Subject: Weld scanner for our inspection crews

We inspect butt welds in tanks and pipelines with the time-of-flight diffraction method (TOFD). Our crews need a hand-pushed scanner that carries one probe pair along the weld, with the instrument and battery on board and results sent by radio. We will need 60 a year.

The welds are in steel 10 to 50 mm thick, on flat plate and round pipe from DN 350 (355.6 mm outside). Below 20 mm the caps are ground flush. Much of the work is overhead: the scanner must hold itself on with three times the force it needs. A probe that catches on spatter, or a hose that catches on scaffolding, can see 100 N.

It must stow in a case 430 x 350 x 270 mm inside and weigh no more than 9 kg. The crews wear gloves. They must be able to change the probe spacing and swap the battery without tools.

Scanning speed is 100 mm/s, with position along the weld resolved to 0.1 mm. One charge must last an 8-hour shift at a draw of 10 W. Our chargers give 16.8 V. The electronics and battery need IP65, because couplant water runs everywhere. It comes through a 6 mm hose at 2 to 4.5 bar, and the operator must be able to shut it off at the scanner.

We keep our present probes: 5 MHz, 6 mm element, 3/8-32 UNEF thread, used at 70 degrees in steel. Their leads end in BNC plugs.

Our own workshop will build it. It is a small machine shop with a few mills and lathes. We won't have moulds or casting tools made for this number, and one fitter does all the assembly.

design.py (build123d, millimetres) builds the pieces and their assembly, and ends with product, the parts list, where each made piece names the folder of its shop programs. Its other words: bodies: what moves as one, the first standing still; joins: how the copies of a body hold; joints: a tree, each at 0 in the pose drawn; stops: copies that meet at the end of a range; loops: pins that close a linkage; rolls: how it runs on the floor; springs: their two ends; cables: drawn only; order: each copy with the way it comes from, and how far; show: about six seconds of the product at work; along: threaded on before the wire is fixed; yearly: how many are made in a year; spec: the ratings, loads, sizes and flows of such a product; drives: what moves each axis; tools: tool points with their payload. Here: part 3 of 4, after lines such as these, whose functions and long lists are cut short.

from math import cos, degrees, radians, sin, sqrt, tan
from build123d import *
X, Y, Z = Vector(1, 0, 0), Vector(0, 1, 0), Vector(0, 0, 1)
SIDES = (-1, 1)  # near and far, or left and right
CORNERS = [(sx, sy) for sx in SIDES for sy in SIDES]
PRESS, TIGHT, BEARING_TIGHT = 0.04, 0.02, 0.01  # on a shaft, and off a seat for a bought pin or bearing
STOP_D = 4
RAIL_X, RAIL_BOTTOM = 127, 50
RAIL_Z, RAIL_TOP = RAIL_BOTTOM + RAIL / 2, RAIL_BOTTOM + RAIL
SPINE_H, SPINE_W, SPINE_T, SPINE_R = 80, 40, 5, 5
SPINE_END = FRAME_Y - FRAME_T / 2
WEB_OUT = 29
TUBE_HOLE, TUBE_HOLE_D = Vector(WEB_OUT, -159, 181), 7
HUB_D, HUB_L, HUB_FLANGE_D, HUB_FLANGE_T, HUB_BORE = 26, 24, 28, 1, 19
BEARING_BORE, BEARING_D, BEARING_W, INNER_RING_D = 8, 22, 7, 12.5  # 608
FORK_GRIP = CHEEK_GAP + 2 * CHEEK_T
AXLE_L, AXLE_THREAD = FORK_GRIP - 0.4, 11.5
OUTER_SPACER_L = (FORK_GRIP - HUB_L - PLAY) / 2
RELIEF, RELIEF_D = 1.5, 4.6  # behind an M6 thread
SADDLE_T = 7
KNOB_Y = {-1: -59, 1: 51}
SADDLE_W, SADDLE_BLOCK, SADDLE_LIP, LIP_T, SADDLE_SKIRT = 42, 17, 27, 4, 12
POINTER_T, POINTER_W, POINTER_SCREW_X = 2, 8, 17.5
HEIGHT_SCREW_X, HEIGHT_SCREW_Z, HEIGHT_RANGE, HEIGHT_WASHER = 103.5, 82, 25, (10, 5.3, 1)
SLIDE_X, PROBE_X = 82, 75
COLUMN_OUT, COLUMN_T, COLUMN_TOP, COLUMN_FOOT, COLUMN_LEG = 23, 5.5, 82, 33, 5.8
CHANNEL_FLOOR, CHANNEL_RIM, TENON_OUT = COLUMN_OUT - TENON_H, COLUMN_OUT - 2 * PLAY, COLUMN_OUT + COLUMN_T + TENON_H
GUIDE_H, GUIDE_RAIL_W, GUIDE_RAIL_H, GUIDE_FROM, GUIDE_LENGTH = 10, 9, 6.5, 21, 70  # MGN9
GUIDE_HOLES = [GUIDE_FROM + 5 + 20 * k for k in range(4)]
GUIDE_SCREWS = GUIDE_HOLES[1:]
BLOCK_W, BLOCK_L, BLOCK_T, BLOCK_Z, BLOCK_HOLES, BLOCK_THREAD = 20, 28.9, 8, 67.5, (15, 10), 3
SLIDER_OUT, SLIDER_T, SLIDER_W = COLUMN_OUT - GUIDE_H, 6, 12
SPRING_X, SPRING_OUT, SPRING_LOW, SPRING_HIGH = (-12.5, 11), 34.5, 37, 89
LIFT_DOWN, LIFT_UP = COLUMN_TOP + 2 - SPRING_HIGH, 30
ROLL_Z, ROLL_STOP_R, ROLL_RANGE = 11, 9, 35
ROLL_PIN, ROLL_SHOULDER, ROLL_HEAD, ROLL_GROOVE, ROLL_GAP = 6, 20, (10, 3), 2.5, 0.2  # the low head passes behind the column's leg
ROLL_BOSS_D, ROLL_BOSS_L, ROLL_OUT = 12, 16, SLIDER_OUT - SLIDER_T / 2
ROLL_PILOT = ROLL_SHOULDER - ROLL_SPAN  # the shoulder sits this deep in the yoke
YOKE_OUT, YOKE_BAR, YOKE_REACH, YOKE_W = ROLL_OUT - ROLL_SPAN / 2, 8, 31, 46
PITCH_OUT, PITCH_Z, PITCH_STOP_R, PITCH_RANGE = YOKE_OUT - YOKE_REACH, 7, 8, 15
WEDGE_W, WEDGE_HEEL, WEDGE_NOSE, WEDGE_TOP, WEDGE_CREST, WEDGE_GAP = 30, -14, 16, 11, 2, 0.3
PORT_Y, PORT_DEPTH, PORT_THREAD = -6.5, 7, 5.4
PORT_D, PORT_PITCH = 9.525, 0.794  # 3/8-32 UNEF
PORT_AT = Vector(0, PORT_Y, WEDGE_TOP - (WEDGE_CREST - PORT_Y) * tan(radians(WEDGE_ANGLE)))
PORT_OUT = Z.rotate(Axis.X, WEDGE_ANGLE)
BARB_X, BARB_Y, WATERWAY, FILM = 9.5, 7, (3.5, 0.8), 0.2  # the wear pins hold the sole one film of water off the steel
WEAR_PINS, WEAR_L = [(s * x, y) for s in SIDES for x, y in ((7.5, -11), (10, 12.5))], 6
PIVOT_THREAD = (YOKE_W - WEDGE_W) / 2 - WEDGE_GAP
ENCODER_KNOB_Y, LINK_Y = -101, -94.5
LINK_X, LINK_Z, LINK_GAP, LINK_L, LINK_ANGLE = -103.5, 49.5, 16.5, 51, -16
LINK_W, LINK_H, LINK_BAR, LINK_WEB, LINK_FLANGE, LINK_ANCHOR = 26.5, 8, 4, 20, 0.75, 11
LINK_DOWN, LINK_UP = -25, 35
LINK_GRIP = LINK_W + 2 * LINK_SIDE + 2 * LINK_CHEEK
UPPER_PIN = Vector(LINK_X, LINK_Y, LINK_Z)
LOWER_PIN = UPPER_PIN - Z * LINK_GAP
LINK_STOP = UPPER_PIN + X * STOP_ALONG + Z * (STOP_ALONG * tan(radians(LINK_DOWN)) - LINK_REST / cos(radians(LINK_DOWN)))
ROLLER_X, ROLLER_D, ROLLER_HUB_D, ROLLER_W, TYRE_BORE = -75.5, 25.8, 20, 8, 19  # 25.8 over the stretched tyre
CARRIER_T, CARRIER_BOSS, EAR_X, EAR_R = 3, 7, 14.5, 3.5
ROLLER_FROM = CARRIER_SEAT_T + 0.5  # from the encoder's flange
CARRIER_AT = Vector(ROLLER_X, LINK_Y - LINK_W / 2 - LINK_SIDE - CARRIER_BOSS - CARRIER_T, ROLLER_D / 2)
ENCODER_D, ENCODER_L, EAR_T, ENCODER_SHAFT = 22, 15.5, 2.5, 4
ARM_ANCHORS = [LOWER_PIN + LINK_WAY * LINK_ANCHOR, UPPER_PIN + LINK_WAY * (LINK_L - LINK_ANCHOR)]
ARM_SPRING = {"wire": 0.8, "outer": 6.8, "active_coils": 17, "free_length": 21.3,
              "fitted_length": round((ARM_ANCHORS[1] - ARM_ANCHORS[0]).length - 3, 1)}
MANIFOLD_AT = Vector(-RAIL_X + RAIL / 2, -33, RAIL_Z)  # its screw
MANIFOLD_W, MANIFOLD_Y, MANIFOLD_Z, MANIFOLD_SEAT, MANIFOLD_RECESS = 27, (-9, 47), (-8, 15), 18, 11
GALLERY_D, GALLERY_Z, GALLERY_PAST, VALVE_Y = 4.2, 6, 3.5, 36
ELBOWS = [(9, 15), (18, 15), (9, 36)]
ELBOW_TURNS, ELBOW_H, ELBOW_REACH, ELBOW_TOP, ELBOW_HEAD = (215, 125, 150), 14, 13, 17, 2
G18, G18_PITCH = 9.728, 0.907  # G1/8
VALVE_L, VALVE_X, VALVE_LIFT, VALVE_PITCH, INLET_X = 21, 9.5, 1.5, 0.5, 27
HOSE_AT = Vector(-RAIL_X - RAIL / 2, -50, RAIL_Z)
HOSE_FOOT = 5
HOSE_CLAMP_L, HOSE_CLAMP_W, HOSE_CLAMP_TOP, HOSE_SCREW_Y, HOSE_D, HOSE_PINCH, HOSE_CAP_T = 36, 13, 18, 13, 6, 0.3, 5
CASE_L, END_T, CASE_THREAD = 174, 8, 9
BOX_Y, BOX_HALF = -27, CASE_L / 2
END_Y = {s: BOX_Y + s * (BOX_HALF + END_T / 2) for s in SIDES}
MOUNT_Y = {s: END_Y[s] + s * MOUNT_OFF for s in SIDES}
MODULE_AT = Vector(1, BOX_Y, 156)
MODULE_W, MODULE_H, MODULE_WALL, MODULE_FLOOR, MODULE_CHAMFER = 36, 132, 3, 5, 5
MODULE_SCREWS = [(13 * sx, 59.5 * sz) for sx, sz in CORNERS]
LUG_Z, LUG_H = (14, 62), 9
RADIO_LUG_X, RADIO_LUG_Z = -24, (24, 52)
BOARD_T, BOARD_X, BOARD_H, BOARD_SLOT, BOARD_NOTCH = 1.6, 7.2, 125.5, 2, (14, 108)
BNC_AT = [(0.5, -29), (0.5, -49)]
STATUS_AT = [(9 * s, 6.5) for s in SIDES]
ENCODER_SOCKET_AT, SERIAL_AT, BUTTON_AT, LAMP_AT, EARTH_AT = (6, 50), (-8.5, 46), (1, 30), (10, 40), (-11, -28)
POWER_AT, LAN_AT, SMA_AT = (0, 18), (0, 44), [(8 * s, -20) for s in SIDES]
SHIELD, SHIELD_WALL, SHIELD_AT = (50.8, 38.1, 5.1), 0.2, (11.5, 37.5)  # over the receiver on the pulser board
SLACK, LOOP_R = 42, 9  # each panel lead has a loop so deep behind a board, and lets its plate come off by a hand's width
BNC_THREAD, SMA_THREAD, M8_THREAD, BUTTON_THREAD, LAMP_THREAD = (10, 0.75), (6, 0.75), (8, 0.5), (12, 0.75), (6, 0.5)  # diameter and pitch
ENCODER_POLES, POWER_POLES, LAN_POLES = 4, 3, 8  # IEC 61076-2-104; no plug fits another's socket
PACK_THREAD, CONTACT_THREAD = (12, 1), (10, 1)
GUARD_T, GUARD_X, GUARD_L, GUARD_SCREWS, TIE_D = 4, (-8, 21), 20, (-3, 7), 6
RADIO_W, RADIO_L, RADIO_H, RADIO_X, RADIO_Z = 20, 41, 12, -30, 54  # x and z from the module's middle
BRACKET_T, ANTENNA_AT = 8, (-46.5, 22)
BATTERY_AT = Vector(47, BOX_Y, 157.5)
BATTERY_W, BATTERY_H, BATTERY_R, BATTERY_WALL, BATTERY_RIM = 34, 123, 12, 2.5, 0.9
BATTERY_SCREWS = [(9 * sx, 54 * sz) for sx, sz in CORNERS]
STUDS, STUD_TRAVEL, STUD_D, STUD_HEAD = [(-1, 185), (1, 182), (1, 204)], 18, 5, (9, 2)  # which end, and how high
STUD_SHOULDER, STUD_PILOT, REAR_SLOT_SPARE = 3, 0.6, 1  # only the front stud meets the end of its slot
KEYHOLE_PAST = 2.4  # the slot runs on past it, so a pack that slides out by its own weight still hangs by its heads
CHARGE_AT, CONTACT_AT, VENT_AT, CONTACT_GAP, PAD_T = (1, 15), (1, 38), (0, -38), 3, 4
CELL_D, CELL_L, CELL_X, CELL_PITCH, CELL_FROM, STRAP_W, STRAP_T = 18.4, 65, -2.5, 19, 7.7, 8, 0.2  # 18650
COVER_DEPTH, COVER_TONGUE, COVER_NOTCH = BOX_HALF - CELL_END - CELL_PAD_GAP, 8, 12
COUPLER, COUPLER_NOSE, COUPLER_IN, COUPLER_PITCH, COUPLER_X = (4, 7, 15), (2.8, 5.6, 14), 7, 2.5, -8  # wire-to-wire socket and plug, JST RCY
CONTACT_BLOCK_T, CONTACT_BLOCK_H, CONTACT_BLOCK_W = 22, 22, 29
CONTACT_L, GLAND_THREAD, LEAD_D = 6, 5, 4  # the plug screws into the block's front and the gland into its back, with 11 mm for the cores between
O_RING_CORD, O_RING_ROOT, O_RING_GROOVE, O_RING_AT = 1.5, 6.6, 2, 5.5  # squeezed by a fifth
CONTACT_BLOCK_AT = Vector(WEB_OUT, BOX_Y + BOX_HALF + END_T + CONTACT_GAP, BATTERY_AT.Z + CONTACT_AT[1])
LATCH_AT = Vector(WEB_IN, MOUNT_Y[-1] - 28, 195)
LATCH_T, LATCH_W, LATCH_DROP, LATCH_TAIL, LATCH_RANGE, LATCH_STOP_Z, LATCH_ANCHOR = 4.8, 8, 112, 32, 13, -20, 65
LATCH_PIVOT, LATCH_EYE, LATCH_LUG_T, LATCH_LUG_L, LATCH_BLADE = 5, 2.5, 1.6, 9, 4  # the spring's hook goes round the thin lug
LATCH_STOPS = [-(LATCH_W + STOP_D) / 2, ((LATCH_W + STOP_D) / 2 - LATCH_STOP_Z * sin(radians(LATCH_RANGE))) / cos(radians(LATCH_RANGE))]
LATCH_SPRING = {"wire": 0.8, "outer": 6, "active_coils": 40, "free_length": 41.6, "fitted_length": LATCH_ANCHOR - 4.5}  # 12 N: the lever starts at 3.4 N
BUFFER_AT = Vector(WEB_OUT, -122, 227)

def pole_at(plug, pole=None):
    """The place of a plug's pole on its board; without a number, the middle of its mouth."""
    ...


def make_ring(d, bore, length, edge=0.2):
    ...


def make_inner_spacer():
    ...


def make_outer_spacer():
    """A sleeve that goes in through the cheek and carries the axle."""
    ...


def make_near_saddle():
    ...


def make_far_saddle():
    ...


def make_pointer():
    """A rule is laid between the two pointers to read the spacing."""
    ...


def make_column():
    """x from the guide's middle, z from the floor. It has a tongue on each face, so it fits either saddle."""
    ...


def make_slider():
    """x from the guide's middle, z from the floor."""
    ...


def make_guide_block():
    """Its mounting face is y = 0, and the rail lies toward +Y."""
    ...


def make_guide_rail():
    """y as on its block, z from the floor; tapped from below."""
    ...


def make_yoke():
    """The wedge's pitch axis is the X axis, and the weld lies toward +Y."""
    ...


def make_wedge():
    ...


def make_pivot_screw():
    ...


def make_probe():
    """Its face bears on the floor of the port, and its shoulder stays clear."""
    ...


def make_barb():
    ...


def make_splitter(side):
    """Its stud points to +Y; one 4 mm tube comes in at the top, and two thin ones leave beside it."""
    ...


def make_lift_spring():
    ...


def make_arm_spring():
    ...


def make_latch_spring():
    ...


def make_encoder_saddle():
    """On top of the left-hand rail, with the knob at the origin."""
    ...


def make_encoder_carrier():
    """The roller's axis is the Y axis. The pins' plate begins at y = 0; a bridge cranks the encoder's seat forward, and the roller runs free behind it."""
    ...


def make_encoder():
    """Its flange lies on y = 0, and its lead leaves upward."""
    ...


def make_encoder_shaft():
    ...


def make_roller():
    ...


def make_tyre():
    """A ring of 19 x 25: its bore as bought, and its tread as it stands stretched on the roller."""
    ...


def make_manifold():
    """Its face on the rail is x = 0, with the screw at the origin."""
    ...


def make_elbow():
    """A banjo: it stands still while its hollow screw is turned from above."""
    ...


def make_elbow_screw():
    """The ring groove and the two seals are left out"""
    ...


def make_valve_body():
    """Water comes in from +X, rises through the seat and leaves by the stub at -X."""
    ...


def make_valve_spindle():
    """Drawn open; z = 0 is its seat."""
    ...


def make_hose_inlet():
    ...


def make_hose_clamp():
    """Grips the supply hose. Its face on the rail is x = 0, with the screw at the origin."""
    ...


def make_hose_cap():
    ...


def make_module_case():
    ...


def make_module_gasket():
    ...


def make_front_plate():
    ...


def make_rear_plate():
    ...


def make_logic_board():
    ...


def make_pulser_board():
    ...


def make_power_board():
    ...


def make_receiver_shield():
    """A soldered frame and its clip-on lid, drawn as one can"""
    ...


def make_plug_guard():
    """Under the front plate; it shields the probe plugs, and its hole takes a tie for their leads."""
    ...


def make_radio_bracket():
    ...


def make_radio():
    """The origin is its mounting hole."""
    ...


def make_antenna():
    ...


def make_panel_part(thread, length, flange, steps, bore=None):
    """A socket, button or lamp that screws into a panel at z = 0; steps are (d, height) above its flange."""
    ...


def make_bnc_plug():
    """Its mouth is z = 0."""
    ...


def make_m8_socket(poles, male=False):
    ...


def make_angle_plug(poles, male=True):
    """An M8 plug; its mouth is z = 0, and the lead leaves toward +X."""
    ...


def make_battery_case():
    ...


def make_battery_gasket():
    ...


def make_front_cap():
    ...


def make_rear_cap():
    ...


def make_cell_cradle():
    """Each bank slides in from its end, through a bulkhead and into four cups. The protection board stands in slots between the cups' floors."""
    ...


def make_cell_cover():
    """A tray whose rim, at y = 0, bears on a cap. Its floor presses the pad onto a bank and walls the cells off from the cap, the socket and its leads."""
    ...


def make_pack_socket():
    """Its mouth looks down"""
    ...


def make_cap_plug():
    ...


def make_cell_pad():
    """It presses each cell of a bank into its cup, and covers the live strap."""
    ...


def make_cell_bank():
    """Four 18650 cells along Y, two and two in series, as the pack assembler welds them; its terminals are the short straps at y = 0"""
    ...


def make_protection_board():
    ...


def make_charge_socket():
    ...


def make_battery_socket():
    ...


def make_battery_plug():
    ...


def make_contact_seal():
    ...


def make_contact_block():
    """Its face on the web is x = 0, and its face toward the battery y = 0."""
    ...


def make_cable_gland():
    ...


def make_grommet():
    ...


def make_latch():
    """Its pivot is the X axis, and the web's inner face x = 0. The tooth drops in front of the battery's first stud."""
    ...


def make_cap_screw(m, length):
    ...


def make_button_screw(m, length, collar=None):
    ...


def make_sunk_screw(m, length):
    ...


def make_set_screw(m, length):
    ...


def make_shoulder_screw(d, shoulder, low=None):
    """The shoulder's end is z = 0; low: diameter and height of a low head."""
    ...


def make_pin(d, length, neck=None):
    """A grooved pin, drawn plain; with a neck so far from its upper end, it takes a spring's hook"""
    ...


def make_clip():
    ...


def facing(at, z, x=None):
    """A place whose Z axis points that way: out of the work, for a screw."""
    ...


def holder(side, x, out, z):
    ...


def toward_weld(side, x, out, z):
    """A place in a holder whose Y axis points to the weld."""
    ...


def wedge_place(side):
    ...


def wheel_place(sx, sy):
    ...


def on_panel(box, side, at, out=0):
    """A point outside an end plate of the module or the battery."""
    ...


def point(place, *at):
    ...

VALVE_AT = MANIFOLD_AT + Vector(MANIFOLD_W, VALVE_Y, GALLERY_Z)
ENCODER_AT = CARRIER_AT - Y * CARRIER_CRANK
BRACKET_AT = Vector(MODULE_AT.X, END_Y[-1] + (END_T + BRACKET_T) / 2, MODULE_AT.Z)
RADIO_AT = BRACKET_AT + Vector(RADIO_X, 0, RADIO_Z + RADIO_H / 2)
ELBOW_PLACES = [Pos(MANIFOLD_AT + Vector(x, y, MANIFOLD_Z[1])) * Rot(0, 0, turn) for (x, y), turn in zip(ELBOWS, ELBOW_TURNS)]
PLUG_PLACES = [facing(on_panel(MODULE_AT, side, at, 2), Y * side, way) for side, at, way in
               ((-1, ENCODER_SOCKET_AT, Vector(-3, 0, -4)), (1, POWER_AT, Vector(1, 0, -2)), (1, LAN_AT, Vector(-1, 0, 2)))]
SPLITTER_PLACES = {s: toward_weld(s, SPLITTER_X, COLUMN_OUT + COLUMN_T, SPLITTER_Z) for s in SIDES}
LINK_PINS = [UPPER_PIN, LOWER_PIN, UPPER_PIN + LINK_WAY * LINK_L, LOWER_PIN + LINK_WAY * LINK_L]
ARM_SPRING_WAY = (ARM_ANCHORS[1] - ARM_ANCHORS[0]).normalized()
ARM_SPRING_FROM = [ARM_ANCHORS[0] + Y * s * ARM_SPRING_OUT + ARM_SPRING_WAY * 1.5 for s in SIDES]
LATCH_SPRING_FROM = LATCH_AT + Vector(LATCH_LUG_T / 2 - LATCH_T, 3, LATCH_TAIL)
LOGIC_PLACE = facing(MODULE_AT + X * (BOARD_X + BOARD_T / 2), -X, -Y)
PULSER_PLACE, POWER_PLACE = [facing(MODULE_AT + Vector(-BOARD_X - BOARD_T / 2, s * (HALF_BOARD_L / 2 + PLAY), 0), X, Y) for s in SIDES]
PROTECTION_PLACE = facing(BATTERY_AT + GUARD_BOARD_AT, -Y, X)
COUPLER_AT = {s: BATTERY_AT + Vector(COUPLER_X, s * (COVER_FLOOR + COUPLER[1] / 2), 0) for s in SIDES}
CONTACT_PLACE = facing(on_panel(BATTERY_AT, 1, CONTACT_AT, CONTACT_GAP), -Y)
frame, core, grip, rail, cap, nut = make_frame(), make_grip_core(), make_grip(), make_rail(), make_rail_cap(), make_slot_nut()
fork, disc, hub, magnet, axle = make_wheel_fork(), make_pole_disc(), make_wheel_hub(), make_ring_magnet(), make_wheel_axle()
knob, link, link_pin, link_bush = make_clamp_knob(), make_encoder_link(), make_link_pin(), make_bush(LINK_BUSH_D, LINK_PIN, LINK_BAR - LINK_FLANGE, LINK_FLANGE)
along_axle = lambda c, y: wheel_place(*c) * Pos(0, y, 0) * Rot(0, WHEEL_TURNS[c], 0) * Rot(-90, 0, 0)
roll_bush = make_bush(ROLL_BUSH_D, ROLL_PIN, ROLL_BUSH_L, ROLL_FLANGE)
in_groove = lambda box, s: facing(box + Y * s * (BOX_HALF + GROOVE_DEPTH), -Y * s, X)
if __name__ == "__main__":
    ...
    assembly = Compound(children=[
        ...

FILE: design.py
        *[along_axle(c, BEARING_W - HUB_L / 2) * make_inner_spacer() for c in CORNERS],  # Inner spacer
        *[along_axle(c, y) * make_outer_spacer() for c in CORNERS for y in (-HUB_L / 2 - OUTER_SPACER_L, HUB_L / 2)],  # Outer spacer
        *[along_axle(c, -AXLE_L / 2) * axle for c in CORNERS],  # Wheel axle
        *[wheel_place(*c) * facing(Y * s * FORK_GRIP / 2, Y * s) * make_button_screw(5, 10, collar=11.8) for c in CORNERS for s in SIDES],  # Axle screw

        Pos(holder(-1, RAIL_X, 0, RAIL_TOP)) * make_near_saddle(),  # Near saddle-1
        Pos(holder(1, RAIL_X, 0, RAIL_TOP)) * make_far_saddle(),  # Far saddle-1
        *[Pos(x, y, RAIL_TOP + SADDLE_T) * knob for x, y in ((RAIL_X, KNOB_Y[-1]), (RAIL_X, KNOB_Y[1]), (-RAIL_X, ENCODER_KNOB_Y))],  # Clamp knob
        *[Pos(x, y, RAIL_TOP) * nut for x, y in ((RAIL_X, KNOB_Y[-1]), (RAIL_X, KNOB_Y[1]), (-RAIL_X, ENCODER_KNOB_Y))],  # Clamp nut
        *[Pos(holder(s, RAIL_X, POINTER_W / 2 - SADDLE_LIP, RAIL_TOP + LIP_T)) * make_pointer() for s in SIDES],  # Pointer
        *[Pos(holder(s, RAIL_X + k * POINTER_SCREW_X, POINTER_W / 2 - SADDLE_LIP, RAIL_TOP + LIP_T + POINTER_T)) * make_cap_screw(3, 6) for s in SIDES for k in SIDES],  # Pointer screw
        *[Pos(holder(s, SLIDE_X, COLUMN_OUT + COLUMN_T / 2, 0)) * make_column() for s in SIDES],  # Column
        *[facing(holder(s, HEIGHT_SCREW_X, TENON_OUT, HEIGHT_SCREW_Z), Y * s) * make_ring(*HEIGHT_WASHER, 0.1) for s in SIDES],  # Height washer
        *[facing(holder(s, HEIGHT_SCREW_X, TENON_OUT + HEIGHT_WASHER[2], HEIGHT_SCREW_Z), Y * s) * make_cap_screw(5, 20) for s in SIDES],  # Height screw
        *[toward_weld(s, SLIDE_X, COLUMN_OUT, BLOCK_Z) * make_guide_block() for s in SIDES],  # Guide block
        *[facing(holder(s, SLIDE_X + sx * BLOCK_HOLES[0] / 2, COLUMN_OUT + COLUMN_T, BLOCK_Z + sz * BLOCK_HOLES[1] / 2), Y * s) * make_button_screw(3, 8) for s in SIDES for sx, sz in CORNERS],  # Block screw
        *[toward_weld(s, SLIDE_X, COLUMN_OUT, 0) * make_guide_rail() for s in SIDES],  # Guide rail
        *[Pos(holder(s, SLIDE_X, SLIDER_OUT - SLIDER_T / 2, 0)) * make_slider() for s in SIDES],  # Slider
        *[facing(holder(s, SLIDE_X, SLIDER_OUT - SLIDER_T, z), -Y * s) * make_button_screw(4, 12) for s in SIDES for z in GUIDE_SCREWS],  # Guide screw
        *[facing(holder(s, SLIDE_X + x, COLUMN_OUT, SPRING_LOW), Y * s) * make_pin(3, 14, 2.5) for s in SIDES for x in SPRING_X],  # Column pin
        *[facing(holder(s, SLIDE_X + x, SLIDER_OUT - SLIDER_T, SPRING_HIGH), Y * s) * make_pin(STOP_D, 30, 2.5) for s in SIDES for x in SPRING_X],  # Slider pin
        *[Pos(holder(s, SLIDE_X + x, SPRING_OUT, SPRING_LOW + 1.5)) * make_lift_spring() for s in SIDES for x in SPRING_X],  # Lift spring
        *[facing(holder(s, PROBE_X, YOKE_OUT - 2, ROLL_Z + ROLL_STOP_R), Y * s) * make_pin(STOP_D, 28) for s in SIDES],  # Roll stop
        *[facing(holder(s, PROBE_X, ROLL_OUT + k * ROLL_BOSS_L / 2, ROLL_Z), -Y * s * k) * roll_bush for s in SIDES for k in SIDES],  # Roll bush
        *[facing(holder(s, PROBE_X, YOKE_OUT - ROLL_PILOT, ROLL_Z), Y * s) * make_shoulder_screw(ROLL_PIN, ROLL_SHOULDER, ROLL_HEAD) for s in SIDES],  # Roll screw
        *[wedge_place(s) * make_yoke() for s in SIDES],  # Yoke
        *[wedge_place(s) * facing(X * k * YOKE_W / 2, X * k) * make_pivot_screw() for s in SIDES for k in SIDES],  # Pivot screw
        *[wedge_place(s) * facing((YOKE_W / 2, -PITCH_STOP_R, 0), X) * make_set_screw(3, 10) for s in SIDES],  # Pitch stop
        *[wedge_place(s) * make_wedge() for s in SIDES],  # Wedge
        *[wedge_place(s) * facing(PORT_AT, PORT_OUT) * make_probe() for s in SIDES],  # Probe
        *[wedge_place(s) * Pos(k * BARB_X, BARB_Y, WEDGE_TOP) * make_barb() for s in SIDES for k in SIDES],  # Barb
        *[wedge_place(s) * Pos(x, y, WEAR_L - PITCH_Z) * make_set_screw(3, WEAR_L) for s in SIDES for x, y in WEAR_PINS],  # Wear pin
        SPLITTER_PLACES[-1] * make_splitter(-1),  # Near splitter-1
        SPLITTER_PLACES[1] * make_splitter(1),  # Far splitter-1

        Pos(-RAIL_X, ENCODER_KNOB_Y, RAIL_TOP) * make_encoder_saddle(),  # Encoder saddle-1
        *[Pos(pin) * Rot(0, -LINK_ANGLE, 0) * link for pin in LINK_PINS[:2]],  # Encoder link
        *[facing(LINK_PINS[k] + Y * s * LINK_W / 2, -Y * s) * link_bush for k in (0, 2, 1, 3) for s in SIDES],  # Link bush
        *[facing(pin - Y * LINK_GRIP / 2, -Y) * link_pin for pin in LINK_PINS[:2]],  # Link pin
        *[facing(pin + Y * (CARRIER_AT.Y - LINK_Y), -Y) * link_pin for pin in LINK_PINS[2:]],  # Link pin
        *[facing(pin + Y * (LINK_GRIP / 2 + 0.15), Y, X) * make_clip() for pin in LINK_PINS[:2]],  # Link clip
        *[facing(pin + Y * (CARRIER_AT.Y - LINK_Y + LINK_GRIP + 0.15), Y, -X) * make_clip() for pin in LINK_PINS[2:]],  # Link clip
        *[facing(LINK_STOP + Y * s * LINK_GRIP / 2, -Y * s) * make_pin(3, 10) for s in SIDES],  # Link stop
        *[facing(anchor + Y * s * (LINK_W / 2 - LINK_BAR + 0.2), Y * s) * make_pin(3, 10, 2.5) for anchor in ARM_ANCHORS for s in SIDES],  # Arm pin
        *[facing(start, ARM_SPRING_WAY) * make_arm_spring() for start in ARM_SPRING_FROM],  # Arm spring
        Pos(CARRIER_AT) * make_encoder_carrier(),  # Encoder carrier-1
        Pos(ENCODER_AT) * make_encoder(),  # Encoder-1
        Pos(ENCODER_AT) * make_encoder_shaft(),  # Encoder shaft-1
        *[facing(ENCODER_AT + Vector(s * EAR_X, -EAR_T, 0), -Y) * make_cap_screw(2.5, 6) for s in SIDES],  # Encoder screw
        facing(ENCODER_AT + Y * ROLLER_FROM, Y, Z) * make_roller(),  # Roller-1
        Pos(ENCODER_AT + Vector(0, ROLLER_FROM + ROLLER_W / 2, ENCODER_SHAFT / 2 - 0.4 + 8)) * make_set_screw(3, 8),  # Roller screw-1
        facing(ENCODER_AT + Y * (ROLLER_FROM + 1), Y) * make_tyre(),  # Tyre-1

        Pos(MANIFOLD_AT) * make_manifold(),  # Manifold-1
        facing(MANIFOLD_AT + X * MANIFOLD_SEAT, X) * make_cap_screw(6, 25),  # Manifold screw-1
        *[facing(at, way, Z) * nut for at, way in ((MANIFOLD_AT, X), (HOSE_AT, -X))],  # Side nut
        facing(MANIFOLD_AT + Vector(MANIFOLD_W, ELBOWS[0][1], GALLERY_Z), X) * make_set_screw(5, 5),  # Gallery plug-1
        facing(MANIFOLD_AT + Vector(ELBOWS[0][0], MANIFOLD_Y[1], GALLERY_Z), Y) * make_set_screw(5, 5),  # Gallery plug-2
        *[place * make_elbow() for place in ELBOW_PLACES],  # Elbow
        *[place * make_elbow_screw() for place in ELBOW_PLACES],  # Elbow screw
        ELBOW_PLACES[1] * facing((ELBOW_REACH - 4, 0, ELBOW_H), X) * make_pin(2.5 + PRESS, 8),  # Blanking plug-1
        Pos(VALVE_AT) * make_valve_body(),  # Valve body-1
        Pos(VALVE_AT + X * VALVE_X) * make_valve_spindle(),  # Valve spindle-1
        Pos(VALVE_AT + X * VALVE_L) * make_hose_inlet(),  # Hose inlet-1
        Pos(HOSE_AT) * make_hose_clamp(),  # Hose clamp-1
        facing(HOSE_AT - X * HOSE_FOOT, -X) * make_button_screw(6, 12),  # Hose clamp screw-1

        Pos(HOSE_AT + Vector(-HOSE_CLAMP_W / 2 - 2, 0, HOSE_CLAMP_TOP)) * make_hose_cap(),  # Hose cap-1
        *[Pos(HOSE_AT + Vector(-HOSE_CLAMP_W / 2 - 2, s * HOSE_SCREW_Y, HOSE_CLAMP_TOP + HOSE_CAP_T)) * make_button_screw(4, 12) for s in SIDES],  # Hose cap screw

        Pos(MODULE_AT) * make_module_case(),  # Module case-1
        *[in_groove(MODULE_AT, s) * make_module_gasket() for s in SIDES],  # Module gasket
        Pos(MODULE_AT.X, END_Y[-1], MODULE_AT.Z) * make_front_plate(),  # Front plate-1
        Pos(MODULE_AT.X, END_Y[1], MODULE_AT.Z) * make_rear_plate(),  # Rear plate-1
        *[facing(on_panel(MODULE_AT, s, at), Y * s) * make_sunk_screw(3, 16) for s in SIDES for at in MODULE_SCREWS],  # Module screw
        *[facing((WEB_OUT, MOUNT_Y[s], MODULE_AT.Z + z), X) * make_sunk_screw(4, 10) for s in SIDES for z in LUG_Z],  # Web screw
        LOGIC_PLACE * make_logic_board(),  # Logic board-1
        PULSER_PLACE * make_pulser_board(),  # Pulser board-1
        PULSER_PLACE * Pos(*SHIELD_AT, BOARD_T) * make_receiver_shield(),  # Receiver shield-1
        POWER_PLACE * make_power_board(),  # Power board-1
        *[facing(on_panel(MODULE_AT, -1, at), -Y) * make_panel_part(10, END_T - 1, (14, 2), [(9.6, 11)], (8, 6)) for at in BNC_AT],  # BNC socket
        *[facing(on_panel(MODULE_AT, -1, at, 4), -Y) * make_bnc_plug() for at in BNC_AT],  # BNC plug
        *[facing(on_panel(MODULE_AT, 1, at), Y) * make_panel_part(6, END_T - 1, (8.5, 1.5), [(6.3, 5)], (4.6, 2)) for at in SMA_AT],  # Sync socket
        PLUG_PLACES[0] * Pos(0, 0, -2) * make_m8_socket(ENCODER_POLES),  # M8 socket-1
        PLUG_PLACES[1] * Pos(0, 0, -2) * make_m8_socket(POWER_POLES, male=True),  # Power socket-1
        PLUG_PLACES[2] * Pos(0, 0, -2) * make_m8_socket(LAN_POLES),  # LAN socket-1
        facing(on_panel(MODULE_AT, -1, SERIAL_AT), -Y) * make_panel_part(8, END_T - 1, (10, 2), [(8, 5.5)], (6.5, 4)),  # Serial socket-1
        PLUG_PLACES[0] * make_angle_plug(ENCODER_POLES),  # M8 plug-1
        PLUG_PLACES[1] * make_angle_plug(POWER_POLES, male=False),  # Power plug-1
        PLUG_PLACES[2] * make_angle_plug(LAN_POLES),  # LAN plug-1
        facing(on_panel(MODULE_AT, -1, BUTTON_AT), -Y) * make_panel_part(12, END_T - 1, (14, 1.5), [(9, 1.5)]),  # Power button-1
        facing(on_panel(MODULE_AT, -1, LAMP_AT), -Y) * make_panel_part(6, END_T - 1, (7, 1), [(4, 1.5)]),  # Power lamp-1
        *[facing(on_panel(MODULE_AT, -1, at), -Y) * make_panel_part(6, END_T - 1, (8.5, 1.5), [(6.3, 2.5), (3, 1)]) for at in STATUS_AT],  # Status lamp
        facing(on_panel(MODULE_AT, -1, EARTH_AT), -Y) * make_button_screw(3, 4),  # Earth screw-1
        Pos(MODULE_AT.X, END_Y[-1], MODULE_AT.Z - MODULE_H / 2) * make_plug_guard(),  # Plug guard-1
        *[facing((MODULE_AT.X + x, END_Y[-1], MODULE_AT.Z - MODULE_H / 2 - GUARD_T), -Z) * make_button_screw(3, 10) for x in GUARD_SCREWS],  # Guard screw
        Pos(BRACKET_AT) * make_radio_bracket(),  # Radio bracket-1
        *[facing(on_panel(MODULE_AT, -1, (RADIO_LUG_X, z)), -Y) * make_cap_screw(4, 16) for z in RADIO_LUG_Z],  # Bracket screw
        Pos(RADIO_AT) * make_radio(),  # Radio-1
        facing(RADIO_AT + X * (-MODULE_W / 2 - 1 - RADIO_X), X) * make_sunk_screw(3, 16),  # Radio screw-1
        Pos(BRACKET_AT + Vector(ANTENNA_AT[0], 0, ANTENNA_AT[1])) * make_antenna(),  # Antenna-1

        Pos(BATTERY_AT) * make_battery_case(),  # Battery case-1
        *[in_groove(BATTERY_AT, s) * make_battery_gasket() for s in SIDES],  # Battery gasket
        Pos(BATTERY_AT.X, END_Y[-1], BATTERY_AT.Z) * make_front_cap(),  # Front cap-1
        Pos(BATTERY_AT.X, END_Y[1], BATTERY_AT.Z) * make_rear_cap(),  # Rear cap-1
        *[facing(on_panel(BATTERY_AT, s, at), Y * s) * make_sunk_screw(3, 16) for s in SIDES for at in BATTERY_SCREWS],  # Battery screw
        *[facing((BATTERY_AT.X - BATTERY_W / 2 - BATTERY_RIM + STUD_PILOT, MOUNT_Y[end], z), -X) * make_shoulder_screw(STUD_D, STUD_SHOULDER, STUD_HEAD) for end, z in STUDS],  # Battery stud
        Pos(BATTERY_AT) * make_cell_cradle(),  # Cell cradle-1
        *[Pos(BATTERY_AT + Vector(CELL_X, s * CELL_FROM, 0)) * Rot(0, 0, 90 - 90 * s) * make_cell_bank() for s in SIDES],  # Cell bank
        *[facing(BATTERY_AT + Vector(CELL_X, s * (BOX_HALF - COVER_DEPTH), 0), -Y * s, X) * make_cell_pad() for s in SIDES],  # Cell pad
        *[Pos(BATTERY_AT + Y * s * BOX_HALF) * Rot(90 - 90 * s, 0, 0) * make_cell_cover() for s in SIDES],  # Cell cover
        *[Pos(COUPLER_AT[s]) * make_pack_socket() for s in SIDES],  # Pack socket
        *[Pos(COUPLER_AT[s] + Z * (COUPLER_IN - COUPLER[2] / 2)) * make_cap_plug() for s in SIDES],  # Cap plug
        PROTECTION_PLACE * make_protection_board(),  # Protection board-1
        facing(on_panel(BATTERY_AT, -1, CHARGE_AT), -Y, X) * make_charge_socket(),  # Charge socket-1
        facing(on_panel(BATTERY_AT, 1, CONTACT_AT), Y, X) * make_battery_socket(),  # Battery socket-1
        facing(on_panel(BATTERY_AT, 1, VENT_AT), Y) * make_panel_part(12, END_T - 1, (15, 2), [(13, 2)], (8, 1)),  # Battery vent-1
        Pos(CONTACT_BLOCK_AT) * make_contact_block(),  # Contact block-1
        CONTACT_PLACE * make_battery_plug(),  # Battery plug-1
        CONTACT_PLACE * Pos(0, 0, O_RING_AT) * make_contact_seal(),  # Contact seal-1
        facing(on_panel(BATTERY_AT, 1, CONTACT_AT, CONTACT_GAP + CONTACT_BLOCK_T), Y) * make_cable_gland(),  # Cable gland-1
        *[facing(CONTACT_BLOCK_AT + Vector(-SPINE_T, CONTACT_BLOCK_T / 2, 6 * s), -X) * make_button_screw(4, 12) for s in SIDES],  # Contact screw
        Pos(LATCH_AT) * make_latch(),  # Latch-1
        facing(LATCH_AT, -X) * make_shoulder_screw(LATCH_PIVOT, SPINE_T),  # Latch screw-1
        *[facing(LATCH_AT + Vector(SPINE_T, y, LATCH_STOP_Z), -X) * make_pin(STOP_D, 10) for y in LATCH_STOPS],  # Latch stop
        facing(LATCH_AT + Vector(SPINE_T, LATCH_ANCHOR, LATCH_TAIL), -X) * make_pin(3, 12, 3),  # Latch pin-1
        facing(LATCH_SPRING_FROM, Y) * make_latch_spring(),  # Latch spring-1
        facing(BUFFER_AT, X) * make_panel_part(4, SPINE_T, (10, 8), [(8, 2)]),  # Buffer-1
        facing(TUBE_HOLE - X * SPINE_T / 2, X) * make_grommet(),  # Grommet-1
    ])


def copies(name, *numbers):
    return [f"{name}-{k}" for k in numbers]


def run(name, count, group=1):
    """The copies of the group-th set of so many."""
    return copies(name, *range(count * (group - 1) + 1, count * group + 1))


def made(name, material, finish, **more):
    return {name: {"folder": name.lower().replace(" ", "_"), "material": material, "finish": finish, **more}}


def bought(name, sold_as, finish="stainless steel", material="stainless steel 304", **more):
    return {name: {"bought": sold_as, "finish": finish, "material": material, **more}}


def thread(male, d, pitch, start, end):
    return {"male": male, "d": d, "pitch": pitch, "from": list(start), "to": list(end)}


def stud(d, pitch, length):
    return thread(True, d, pitch, (0, 0, 0), (0, 0, -length))


def put(names, way=None, travel=30, **more):
    return {"put": [names] if isinstance(names, str) else names, **({"from": way, "travel": travel} if way is not None else {}), **more}


def group(name, *steps):
    return {"group": name, "steps": list(steps)}


def lead(d, finish, body, *stations):
    """A station is a point, (point, direction), or the name of the body that holds from there on."""
    rows = []
    for station in stations:
        if isinstance(station, str):
            body = station
        else:
            at, way = station if len(tuple(station)) == 2 else (station, None)
            rows.append([body, Vector(at), way])
    for before, row, after in zip(rows[:1] + rows, rows, rows[1:] + rows[-1:]):
        a, b = row[1] - before[1], after[1] - row[1]
        row[2] = Vector(row[2] if row[2] is not None else a / a.length**2 + b / b.length**2 if a.length * b.length else a + b).normalized()
    return {"d": d, "finish": finish, "through": rows}


def outlet(place, at, way, sense=1):
    """A station on a fitting; sense -1 where the lead arrives."""
    return point(place, *at), (point(place, *way) - place.position) * sense


def mouth(place, plug, pole=None, sense=1):
    """A station at a plug on a board."""
    return outlet(place, pole_at(plug, pole), -Y.rotate(Axis.Z, plug[2]), sense)


def behind(box, side, at, sense=1, beside=0):
    """A station at the solder cups of a socket in an end plate."""
    return on_panel(box, side, at, 1 - END_T) + X * beside, Y * -side * sense


def hairpin(a, b, way, straight=0, r=LOOP_R):
    """The stations of a loop that leaves a that way and comes back to b."""
    across = (b - a).normalized()
    r, a, b = min((b - a).length / 2, r), a + way * straight, b + way * straight
    turns = [a + (way + across) * r, b + (way - across) * r]
    turns = turns if (turns[1] - turns[0]).length > 2 else [(turns[0] + turns[1]) / 2]
    return [(a, way)] * bool(straight) + [(at, across) for at in turns] + [(b, -way)] * bool(straight)


ALU, EXTRUDED, STEEL, BRASS = "aluminium 6061-T6", "aluminium 6063-T6", "stainless steel 303", "brass C360"
CLEAR_ANODISED, GREY_ANODISED, BLACK_ANODISED, NICKEL = "aluminium", "#8d8e8c anodised aluminium", "#26272a anodised aluminium", "nickel"
HOLDERS = [(1, -1, "near"), (2, 1, "far")]
WHEELS = list(enumerate(CORNERS, 1))
BANJO = "swivelling banjo elbow M5 for 4 mm tube, hollow screw with hexagon socket"
BEARING, GUIDE, ENCODER, VALVE = "BEARING 608", "miniature linear guide MGN9C, stainless, 70 mm rail tapped M4", "magnetic rotary encoder 22 mm, 1024 counts, 5 V 25 mA, IP67", "needle valve G1/8, 10 bar"

PIECES = {
    **made("Frame", ALU, CLEAR_ANODISED), **made("Spine", EXTRUDED, CLEAR_ANODISED), **made("Spine spacer", ALU, BLACK_ANODISED),
    **made("Grip core", ALU, CLEAR_ANODISED), **made("Rail", EXTRUDED, CLEAR_ANODISED),
    **bought("Grip", "ribbed handle grip, 119 mm, for a 20 mm bar", "black rubber", "rubber EPDM"),
    **bought("Rail cap", "end cap for 30 x 30 profile", "black plastic", "PA6"),
    **{k: v for name in ("Foot nut", "Fork nut", "Clamp nut", "Side nut") for k, v in bought(name, "slot nut 8, M6", threads=[thread(False, 6, 1, (0, 0, -1), (0, 0, -8.2))]).items()},
    **made("Wheel fork", ALU, GREY_ANODISED), **made("Pole disc", "stainless steel 430", "stainless steel"), **made("Wheel hub", BRASS, "brass"),
    **made("Wheel axle", STEEL, "stainless steel"), **made("Inner spacer", STEEL, "stainless steel"), **made("Outer spacer", STEEL, "stainless steel"),
    **bought("Ring magnet", "neodymium ring magnet 44 x 26.2 x 10, N42, axial, epoxy-coated", "black paint", "neodymium", grams=74),
    **made("Magnet sleeve", "acetal (POM)", "black plastic"),
    **bought("Axle screw", "button head screw with collar, ISO 7380-2, M5 x 10", threads=[stud(5, 0.8, 10)]),
    **bought("Outer ring", BEARING), **bought("Inner ring", BEARING),  # stainless, with two rubber seals; the balls are left out
    **made("Clamp knob", STEEL, "stainless steel"), **made("Near saddle", ALU, GREY_ANODISED), **made("Far saddle", ALU, GREY_ANODISED),
    **made("Pointer", "stainless steel 304", "stainless steel"), **made("Column", ALU, GREY_ANODISED), **made("Slider", ALU, GREY_ANODISED),
    **bought("Guide block", GUIDE, grams=16, threads=[thread(False, 3, 0.5, (sx * BLOCK_HOLES[0] / 2, 0, sz * BLOCK_HOLES[1] / 2), (sx * BLOCK_HOLES[0] / 2, BLOCK_THREAD, sz * BLOCK_HOLES[1] / 2)) for sx, sz in CORNERS]),
    **bought("Guide rail", GUIDE, grams=26, threads=[thread(False, 4, 0.7, (0, GUIDE_H, z), (0, GUIDE_H - GUIDE_RAIL_H, z)) for z in GUIDE_HOLES]),
    **made("Yoke", ALU, GREY_ANODISED, threads=[thread(False, 6, 1, (s * YOKE_W / 2, 0, 0), (s * (YOKE_W / 2 - PIVOT_THREAD), 0, 0)) for s in SIDES]),
    **made("Wedge", "PS", "#a8813f plastic"),  # the cross-linked polystyrene that wedges are cut from
    **made("Pivot screw", STEEL, "stainless steel", threads=[thread(True, 6, 1, (0, 0, -RELIEF), (0, 0, -PIVOT_THREAD))]),
    **bought("Probe", "TOFD probe 5 MHz, 6 mm element, 3/8-32 UNEF", grams=14, threads=[stud(PORT_D, PORT_PITCH, PORT_THREAD - 1.2)]),
    **bought("Barb", "hose barb M3 for 2.5 mm tube", threads=[stud(3, 0.5, 4.5)]),
    **bought("Wear pin", "carbide-tipped wear screw M3x6 with a nylon patch", threads=[stud(3, 0.5, WEAR_L)]),
    # Both splitters are one swivelling article, turned left and right
    **{k: v for name, hand in (("Near splitter", "left"), ("Far splitter", "right")) for k, v in
       bought(name, f"tube splitter, 4 mm to 2 x 2.5 mm, M4 stud, outlets {hand}", NICKEL, BRASS, threads=[thread(True, 4, 0.7, (0, 0, 0), (0, COLUMN_T - 0.5, 0))]).items()},
    **made("Lift spring", "stainless steel 304", "stainless steel"), **made("Arm spring", "stainless steel 304", "stainless steel"), **made("Latch spring", "stainless steel 304", "stainless steel"),
    **bought("Column pin", "DIN 1469 necked grooved pin 3x14"), **bought("Slider pin", "DIN 1469 necked grooved pin 4x30"),
    **bought("Arm pin", "DIN 1469 necked grooved pin 3x10"), **bought("Latch pin", "DIN 1469 necked grooved pin 3x12"),
    **bought("Link bush", "flanged polymer bush 4 x 5.5 x 4", "dark grey plastic", "acetal (POM)"),
    **bought("Roll bush", "flanged polymer bush 6 x 8 x 6, flange 12 x 1, self-lubricating, 35 MPa", "dark grey plastic", "acetal (POM)"),
    **bought("Roll stop", "ISO 8740 grooved pin 4x28"), **bought("Latch stop", "ISO 8740 grooved pin 4x10"), **bought("Link stop", "ISO 8740 grooved pin 3x10"),
    **bought("Roll screw", "low-head precision shoulder screw 6 x 20, head 10 x 3, thread M5 x 6, hardened 17-4 PH", material="stainless steel 17-4 PH", grams=7, threads=[stud(5, 0.8, 6)]),
    **bought("Battery stud", "low-head shoulder screw 5 x 3, head 9 x 2, thread M4 x 5", threads=[stud(4, 0.7, 5)]), **bought("Latch screw", "precision shoulder screw 5 x 5, thread M4 x 5", threads=[stud(4, 0.7, 5)]),
    **made("Encoder saddle", ALU, GREY_ANODISED), **made("Encoder link", ALU, GREY_ANODISED), **made("Link pin", STEEL, "stainless steel"),
    **made("Encoder carrier", ALU, GREY_ANODISED), **made("Roller", ALU, BLACK_ANODISED),
    **bought("Encoder", ENCODER, "aluminium", ALU, grams=22), **bought("Encoder shaft", ENCODER, grams=2),
    **bought("Tyre", "friction ring 19 x 25 x 7", "black rubber", "rubber NBR"),
    **made("Manifold", ALU, CLEAR_ANODISED), **made("Hose clamp", ALU, CLEAR_ANODISED), **made("Hose cap", ALU, CLEAR_ANODISED),
    **bought("Elbow", BANJO, NICKEL, BRASS), **bought("Elbow screw", BANJO, NICKEL, BRASS, threads=[stud(5, 0.8, 4.5)]),
    **bought("Blanking plug", "blanking plug for a 4 mm tube fitting", NICKEL, BRASS),
    **bought("Valve body", VALVE, NICKEL, BRASS, threads=[thread(True, G18, G18_PITCH, (0, 0, 0), (-6, 0, 0)), thread(False, G18, G18_PITCH, (VALVE_L, 0, 0), (VALVE_L - 6.5, 0, 0)),
                                                           thread(False, 6, VALVE_PITCH, (VALVE_X, 0, 12), (VALVE_X, 0, 3))]),
    **bought("Valve spindle", VALVE, "black plastic", BRASS, grams=14, threads=[thread(True, 6, VALVE_PITCH, (0, 0, 14), (0, 0, 5))]),
    **bought("Hose inlet", "swivel elbow G1/8 for 6 mm hose", NICKEL, BRASS, threads=[thread(True, G18, G18_PITCH, (0, 0, 0), (-6, 0, 0))]),
    **made("Module case", EXTRUDED, BLACK_ANODISED), **made("Module gasket", "foam", "black rubber"),
    **made("Front plate", ALU, BLACK_ANODISED), **made("Rear plate", ALU, BLACK_ANODISED), **made("Plug guard", ALU, CLEAR_ANODISED), **made("Radio bracket", ALU, GREY_ANODISED),
    **made("Logic board", "FR4", "green"), **made("Pulser board", "FR4", "green"), **made("Power board", "FR4", "green"), **made("Protection board", "FR4", "green"),
    **bought("Receiver shield", "two-piece board shield 50.8 x 38.1 x 5.1, tin-plated, BMI-S-230", "steel", "steel DC01"),
    **bought("BNC socket", "BNC bulkhead socket 50 ohm, sealed", NICKEL, BRASS, grams=10, threads=[stud(*BNC_THREAD, END_T - 1)]), **bought("BNC plug", "BNC plug 50 ohm for RG174", NICKEL, BRASS, grams=11),
    **bought("Sync socket", "SMA bulkhead socket, sealed", NICKEL, BRASS, grams=3, threads=[stud(*SMA_THREAD, END_T - 1)]),
    **{k: v for name, kind in (("M8 socket", "4 poles, female, 30 V 3 A"), ("Power socket", "3 poles, male, 30 V 3 A"), ("LAN socket", "8 poles, female, 30 V 1.5 A")) for k, v in
       bought(name, f"M8 panel socket, {kind}, IP67", NICKEL, BRASS, grams=5, threads=[stud(*M8_THREAD, END_T - 1), thread(True, 8, 1, (0, 0, 7.5), (0, 0, 2))]).items()},
    **bought("Serial socket", "push-pull panel socket, 4 poles, IP67", NICKEL, BRASS, grams=5, threads=[stud(*M8_THREAD, END_T - 1)]),
    **{k: v for name, kind in (("M8 plug", "4 poles, male, 30 V 3 A"), ("Power plug", "3 poles, female, 30 V 3 A"), ("LAN plug", "8 poles, male, 30 V 1.5 A")) for k, v in
       bought(name, f"M8 angled plug, {kind}, IP67", "black plastic", "TPU", grams=6, threads=[thread(False, 8, 1, (0, 0, 0), (0, 0, 6))]).items()},
    **bought("Power button", "latching push button 12 mm, 36 V 2 A, IP67", "#9c1c1c plastic", grams=6, threads=[stud(*BUTTON_THREAD, END_T - 1)]),
    **bought("Power lamp", "panel LED 6 mm, 2 V 10 mA, IP67", "#d0622c plastic", "PC", grams=2, threads=[stud(*LAMP_THREAD, END_T - 1)]),
    **bought("Status lamp", "panel LED 6 mm in a metal bezel, 2 V 10 mA, IP67", NICKEL, BRASS, grams=3, threads=[stud(*LAMP_THREAD, END_T - 1)]),
    **bought("Radio", "Ethernet to Wi-Fi module, 5 V 1.5 W, IP65", "black plastic", "PC", grams=22, threads=[thread(False, 3, 0.5, (0, 0, 0), (-6.5, 0, 0))]),
    **bought("Antenna", "2.4 GHz stub antenna with M4 stud", "light grey plastic", "TPU", grams=5, threads=[thread(True, 4, 0.7, (0, 0, 0), (0, 0, 5))]),
    **made("Battery case", EXTRUDED, "#45464a anodised aluminium"), **made("Battery gasket", "foam", "black rubber"),
    **made("Front cap", ALU, BLACK_ANODISED), **made("Rear cap", ALU, BLACK_ANODISED), **made("Cell cradle", "PA12", "white plastic"), **made("Cell cover", "PA12", "white plastic"),
    **made("Contact block", ALU, BLACK_ANODISED), **made("Latch", ALU, CLEAR_ANODISED), **made("Cell pad", "foam", "black rubber"),
    **bought("Cell bank", "lithium-ion pack 2S2P, four 18650 cells with welded straps, 7.2 V 6.8 Ah", "steel", "steel DC01", grams=190),  # the cans' material, under their sleeves
    **bought("Charge socket", "charging socket 16.8 V 3 A with sprung dust flap, IP65", "grey plastic", "PA6", grams=6, threads=[stud(*PACK_THREAD, END_T)]),
    **bought("Pack socket", "keyed wire-to-wire socket, 2 poles, 2.5 mm pitch, 250 V 3 A, shrouded contacts", "#b3201c plastic", "PA6", grams=0.5),
    **bought("Cap plug", "keyed wire-to-wire plug, 2 poles, 2.5 mm pitch, 250 V 3 A", "#b3201c plastic", "PA6", grams=0.4),
    **bought("Battery socket", "blind-mate coaxial power socket, 2 poles, 30 V 5 A, recessed contacts, potted, IP67", "black plastic", "PA6", grams=4, threads=[stud(*PACK_THREAD, END_T)]),
    **bought("Battery vent", "pressure relief vent M12 x 1 with a membrane, opens at 0.3 bar, IP67", "black plastic", "PA6", grams=2, threads=[stud(*PACK_THREAD, END_T - 1)]),
    **bought("Battery plug", "blind-mate coaxial power plug, 2 poles, 30 V 5 A, potted, IP67", NICKEL, BRASS, grams=7, threads=[stud(*CONTACT_THREAD, CONTACT_L)]),
    **bought("Contact seal", "ORING 6.5x1.5", "black rubber", "rubber NBR"),
    **bought("Cable gland", "cable gland M10 x 1 for 4 mm cable, IP68", NICKEL, BRASS, threads=[stud(*CONTACT_THREAD, GLAND_THREAD)]),
    **bought("Grommet", "grommet for a 7 mm hole in a 5 mm wall", "black rubber", "rubber EPDM"),
    **bought("Buffer", "rubber buffer 10 x 10 with M4 stud", "black rubber", "rubber NR", threads=[stud(4, 0.7, SPINE_T)]),
    # Screws go in with threadlocker, but for the height and hose cap screws; the threads of the water fittings and sockets take sealant
    **{name: {"bought": size, "finish": "stainless steel", "material": "stainless steel 304"} for size, names in {
        "ISO7380 M6x12": ["Fork screw", "Hose clamp screw"], "ISO7380 M6x20": ["Node screw"], "ISO4762 M5x14": ["Core screw"], "ISO4762 M5x20": ["Height screw"], "ISO7089 M5": ["Height washer"],
        "ISO4762 M6x12": ["Foot screw"], "ISO4762 M6x25": ["Manifold screw"], "ISO4026 M3x6": ["Jack screw"],
        "ISO4762 M3x6": ["Pointer screw"], "ISO7380 M3x8": ["Block screw"], "ISO7380 M3x10": ["Guard screw"], "ISO7380 M3x4": ["Earth screw"],
        "ISO4026 M3x10": ["Pitch stop"], "ISO4026 M3x8": ["Roller screw"], "ISO4026 M5x5": ["Gallery plug"], "ISO4762 M2.5x6": ["Encoder screw"],
        "ISO7380 M4x12": ["Guide screw", "Hose cap screw", "Contact screw"], "ISO10642 M3x16": ["Radio screw"], "ISO10642 M4x10": ["Web screw"],
        "ISO4762 M4x16": ["Bracket screw"], "DIN6799 3.2": ["Link clip"]}.items() for name in names},
    **bought("Apex screw", "ISO7380 M6x14", "zinc steel", "steel DC01"), **bought("Apex washer", "ISO7089 M6", "zinc steel", "steel DC01"),
    **bought("Module screw", "ISO10642 M3x16", "blackened steel"), **bought("Battery screw", "ISO10642 M3x16", "blackened steel"),
}

BODIES = {
    "chassis": ["Spine-1"],
    **{f"wheel {k}": [f"Wheel hub-{k}", f"Ring magnet-{k}", f"Magnet sleeve-{k}", *run("Pole disc", 2, k), *run("Jack screw", 4, k), *run("Outer ring", 2, k)] for k, _ in WHEELS},
    **{body: members for k, s, n in HOLDERS for body, members in {
        f"{n} saddle": [f"{n.title()} saddle-1", f"Clamp knob-{k}", f"Clamp nut-{k}", f"Pointer-{k}", *run("Pointer screw", 2, k), f"Height screw-{k}", f"Height washer-{k}"],
        f"{n} column": [f"Column-{k}", f"Guide block-{k}", *run("Block screw", 4, k), *run("Column pin", 2, k), *run("Lift spring", 2, k), f"{n.title()} splitter-1"],
        f"{n} slider": [f"Slider-{k}", f"Guide rail-{k}", *run("Guide screw", 3, k), *run("Slider pin", 2, k), f"Roll stop-{k}", *run("Roll bush", 2, k)],
        f"{n} yoke": [f"Yoke-{k}", f"Roll screw-{k}", *run("Pivot screw", 2, k), f"Pitch stop-{k}"],
        f"{n} wedge": [f"Wedge-{k}", f"Probe-{k}", *run("Barb", 2, k), *run("Wear pin", 4, k)]}.items()},
    "encoder saddle": ["Encoder saddle-1", "Clamp knob-3", "Clamp nut-3", *run("Link pin", 2), *run("Link clip", 2), *run("Link stop", 2)],
    "upper link": ["Encoder link-1", *run("Link bush", 4), *run("Arm pin", 2, 2)],
    "lower link": ["Encoder link-2", *run("Link bush", 4, 2), *run("Arm pin", 2), *run("Arm spring", 2)],
    "carrier": ["Encoder carrier-1", *run("Link pin", 2, 2), *run("Link clip", 2, 2), "Encoder-1", *run("Encoder screw", 2)],
    "roller": ["Roller-1", "Tyre-1", "Roller screw-1", "Encoder shaft-1"],
    "valve knob": ["Valve spindle-1"],
    "latch": ["Latch-1"],
    "battery": ["Battery case-1", *run("Battery gasket", 2), "Front cap-1", "Rear cap-1", *run("Battery screw", 8), *run("Battery stud", 3), "Cell cradle-1", *run("Cell bank", 2),
                *run("Cell pad", 2), *run("Cell cover", 2), *run("Pack socket", 2), *run("Cap plug", 2), "Protection board-1", "Charge socket-1", "Battery socket-1", "Battery vent-1"],
}

JOINS = [
    *[[f"{a}-{k}", f"{b}-{k}", how] for k, _ in WHEELS for a, b, how in (("Grip", "Grip core", "press"), ("Ring magnet", "Wheel hub", "glue"))],
    *[[f"Rail cap-{k}", f"Rail-{(k + 1) // 2}", "press"] for k, _ in WHEELS],  # the peg has crush ribs
    *[[copy, f"Wheel hub-{k}", "press"] for k, _ in WHEELS for copy in run("Outer ring", 2, k)],
    *[[copy, f"{other}-{k}", how] for k, _ in WHEELS for copy in run("Pole disc", 2, k) for other, how in (("Wheel hub", "glue"), ("Ring magnet", "magnet"))],
    *[[copy, f"Column-{k}", "press"] for k, *_ in HOLDERS for copy in run("Column pin", 2, k)],
    *[[copy, f"Slider-{k}", "press"] for k, *_ in HOLDERS for copy in [*run("Slider pin", 2, k), f"Roll stop-{k}", *run("Roll bush", 2, k)]],
    *[[copy, f"Encoder link-{k}", "press"] for k in (1, 2) for copy in [*run("Link bush", 4, k), *run("Arm pin", 2, 3 - k)]],
    *[[copy, "Encoder saddle-1", "press"] for copy in run("Link pin", 2) + run("Link stop", 2)],
    *[[copy, "Encoder carrier-1", "press"] for copy in run("Link pin", 2, 2)],
    *[[copy, "Spine-1", "press"] for copy in [*run("Latch stop", 2), "Latch pin-1"]],
    *[[f"BNC plug-{k}", f"BNC socket-{k}", "press"] for k in (1, 2)],  # pushed on, then locked by its bayonet
    ["Blanking plug-1", "Elbow-2", "press"],  # held by the fitting's collet
    ["Receiver shield-1", "Pulser board-1", "solder"], ["Tyre-1", "Roller-1", "press"], ["Grommet-1", "Spine-1", "snap"],
    *[[f"Cell pad-{k}", f"Cell cover-{k}", "glue"] for k in (1, 2)],
    ["Module gasket-1", "Front plate-1", "glue"], ["Module gasket-2", "Rear plate-1", "glue"], ["Battery gasket-1", "Front cap-1", "glue"], ["Battery gasket-2", "Rear cap-1", "glue"],
    *[[f"Pack socket-{k}", f"Cell cover-{k}", "snap"] for k in (1, 2)],
    *[[f"Cap plug-{k}", f"Pack socket-{k}", "press"] for k in (1, 2)],  # pushed in, then held by its detent
]

# A holder slides inward until its wedge meets the other, wherever that one is set; here the other stays as drawn.
# In its outermost 12 mm it stands under the frame's arch, which shortens its lift and height setting
NOSE_GAP = KNOB_Y[1] - KNOB_Y[-1] + 2 * (PITCH_OUT - WEDGE_NOSE)
SPACING = {-1: [-SPINE_END + SADDLE_LIP - KNOB_Y[-1], NOSE_GAP], 1: [-NOSE_GAP, SPINE_END - SADDLE_LIP - KNOB_Y[1]]}
ENCODER_TRAVEL = [-SPINE_END + LINK_GRIP / 2 - LINK_Y, MANIFOLD_AT.Y + MANIFOLD_Y[0] - LINK_Y - LINK_GRIP / 2]
ARM_RANGE = [LINK_DOWN - LINK_ANGLE, LINK_UP - LINK_ANGLE]
BATTERY_OUT = -STUD_TRAVEL - KEYHOLE_PAST
VALVE_SHUT = -360 * VALVE_LIFT / VALVE_PITCH


def joint(name, kind, on, moves, at, axis, span=None, **more):
    return {"name": name, "type": kind, "on": on, "moves": moves, "at": at, "axis": axis, **({"range": span} if span else {}), **more}


# The "lifted" joints move at work too, as they follow a pipe's surface; on a flat floor they need the scanner lifted
JOINTS = [
    *[joint(f"wheel {k}", "hinge", "chassis", f"wheel {k}", wheel_place(*c).position, Y) for k, c in WHEELS],
    *[j for k, s, n in HOLDERS for j in (
        joint(f"{n} spacing", "slide", "chassis", f"{n} saddle", holder(s, RAIL_X, 0, RAIL_Z), Y, SPACING[s], holds_by=[f"Clamp nut-{k}", "Rail-2"]),
        joint(f"{n} height", "slide", f"{n} saddle", f"{n} column", holder(s, HEIGHT_SCREW_X, COLUMN_OUT, RAIL_Z), Z, [0, HEIGHT_RANGE], holds_by=[f"Height washer-{k}", f"Column-{k}"]),
        joint(f"{n} lift", "slide", f"{n} column", f"{n} slider", holder(s, SLIDE_X, SLIDER_OUT + GUIDE_RAIL_H / 2, BLOCK_Z), Z, [LIFT_DOWN, LIFT_UP], lifted=True),
        joint(f"{n} roll", "hinge", f"{n} slider", f"{n} yoke", holder(s, PROBE_X, ROLL_OUT, ROLL_Z), Y, [-ROLL_RANGE, ROLL_RANGE], holds_by="load", lifted=True),
        joint(f"{n} pitch", "hinge", f"{n} yoke", f"{n} wedge", wedge_place(s).position, X, [-PITCH_RANGE, PITCH_RANGE], holds_by="load", lifted=True))],
    joint("encoder slide", "slide", "chassis", "encoder saddle", Vector(-RAIL_X, ENCODER_KNOB_Y, RAIL_Z), Y, ENCODER_TRAVEL, holds_by=["Clamp nut-3", "Rail-1"]),
    joint("encoder arm", "hinge", "encoder saddle", "upper link", UPPER_PIN, -Y, ARM_RANGE, lifted=True),
    joint("lower link", "hinge", "encoder saddle", "lower link", LOWER_PIN, -Y),
    joint("carrier", "hinge", "upper link", "carrier", LINK_PINS[2], -Y),
    joint("roller", "hinge", "carrier", "roller", ENCODER_AT, Y),
    joint("valve", "screw", "chassis", "valve knob", VALVE_AT + X * VALVE_X, Z, [VALVE_SHUT, 0], pitch=VALVE_PITCH),
    joint("latch", "hinge", "chassis", "latch", LATCH_AT, X, [0, LATCH_RANGE]),
    # Near the end of its slide the battery is lifted 2 mm and its top tipped outward, which takes the studs' heads through the keyholes
    joint("battery", "slide", "chassis", "battery", BATTERY_AT, Y, [BATTERY_OUT, 0], after={"latch": LATCH_RANGE}, holds_by=["Latch-1", "Battery stud-1"]),
]

STOPS = [{"joint": name, "at": at, "between": [a, b]} for name, at, a, b in [
    *[stop for k, s, n in HOLDERS for stop in (
        (f"{n} spacing", SPACING[s][k - 1], f"{n.title()} saddle-1", f"Frame-{k}"), (f"{n} spacing", SPACING[s][2 - k], f"Wedge-{k}", f"Wedge-{3 - k}"),
        (f"{n} height", 0, f"Column-{k}", f"Height screw-{k}"), (f"{n} height", HEIGHT_RANGE, f"Column-{k}", f"Height screw-{k}"),
        (f"{n} lift", LIFT_DOWN, f"Slider pin-{2 * k}", f"Column-{k}"), (f"{n} lift", LIFT_UP, f"Roll stop-{k}", f"Column-{k}"),
        *[(f"{n} roll", way * ROLL_RANGE, f"Yoke-{k}", f"Roll stop-{k}") for way in SIDES],
        *[(f"{n} pitch", way * PITCH_RANGE, f"Wedge-{k}", f"Pitch stop-{k}") for way in SIDES])],
    ("encoder slide", ENCODER_TRAVEL[0], "Encoder saddle-1", "Frame-1"), ("encoder slide", ENCODER_TRAVEL[1], "Encoder saddle-1", "Manifold-1"),
    ("encoder arm", ARM_RANGE[0], "Encoder link-1", "Link stop-1"), ("encoder arm", ARM_RANGE[1], "Encoder link-2", "Link stop-1"),
    ("valve", VALVE_SHUT, "Valve spindle-1", "Valve body-1"),
    ("latch", 0, "Latch-1", "Latch stop-1"), ("latch", LATCH_RANGE, "Latch-1", "Latch stop-2"),
    ("battery", 0, "Battery stud-1", "Spine-1"), ("battery", BATTERY_OUT, "Battery stud-1", "Spine-1")]]

SPRINGS = [
    *[{"copy": f"Lift spring-{2 * k - 1 + i}", "from": [f"{n} column", holder(s, SLIDE_X + x, SPRING_OUT, SPRING_LOW + 1.5)], "to": [f"{n} slider", holder(s, SLIDE_X + x, SPRING_OUT, SPRING_HIGH - 2)]}
      for k, s, n in HOLDERS for i, x in enumerate(SPRING_X)],
    *[{"copy": f"Arm spring-{k}", "from": ["lower link", start], "to": ["upper link", start + ARM_SPRING_WAY * ARM_SPRING["fitted_length"]]} for k, start in enumerate(ARM_SPRING_FROM, 1)],
    {"copy": "Latch spring-1", "from": ["chassis", LATCH_SPRING_FROM + Y * LATCH_SPRING["fitted_length"]], "to": ["latch", LATCH_SPRING_FROM]},
]

def wheel_steps(k):
    ring = lambda i: [f"Outer ring-{2 * k - 1 + i}", f"Inner ring-{2 * k - 1 + i}"]
    return group(
        f"wheel mount {k}", put(f"Wheel fork-{k}"),
        group(f"wheel {k}", put(f"Wheel hub-{k}"), put(f"Pole disc-{2 * k - 1}", Y), put(f"Ring magnet-{k}", Y), put(f"Magnet sleeve-{k}", Y), put(f"Pole disc-{2 * k}", Y),
              put(run("Jack screw", 2, 2 * k - 1), -Y, 10), put(run("Jack screw", 2, 2 * k), Y, 10), put(ring(0), -Y, 12), put(f"Inner spacer-{k}", Y, 22), put(ring(1), Y, 12)),
        put(f"@wheel {k}", -Z, 40), put(f"Outer spacer-{2 * k - 1}", -Y, 30), put(f"Outer spacer-{2 * k}", Y, 30), put(f"Wheel axle-{k}", -Y, 62),
        put(f"Axle screw-{2 * k - 1}", -Y), put(f"Axle screw-{2 * k}", Y))
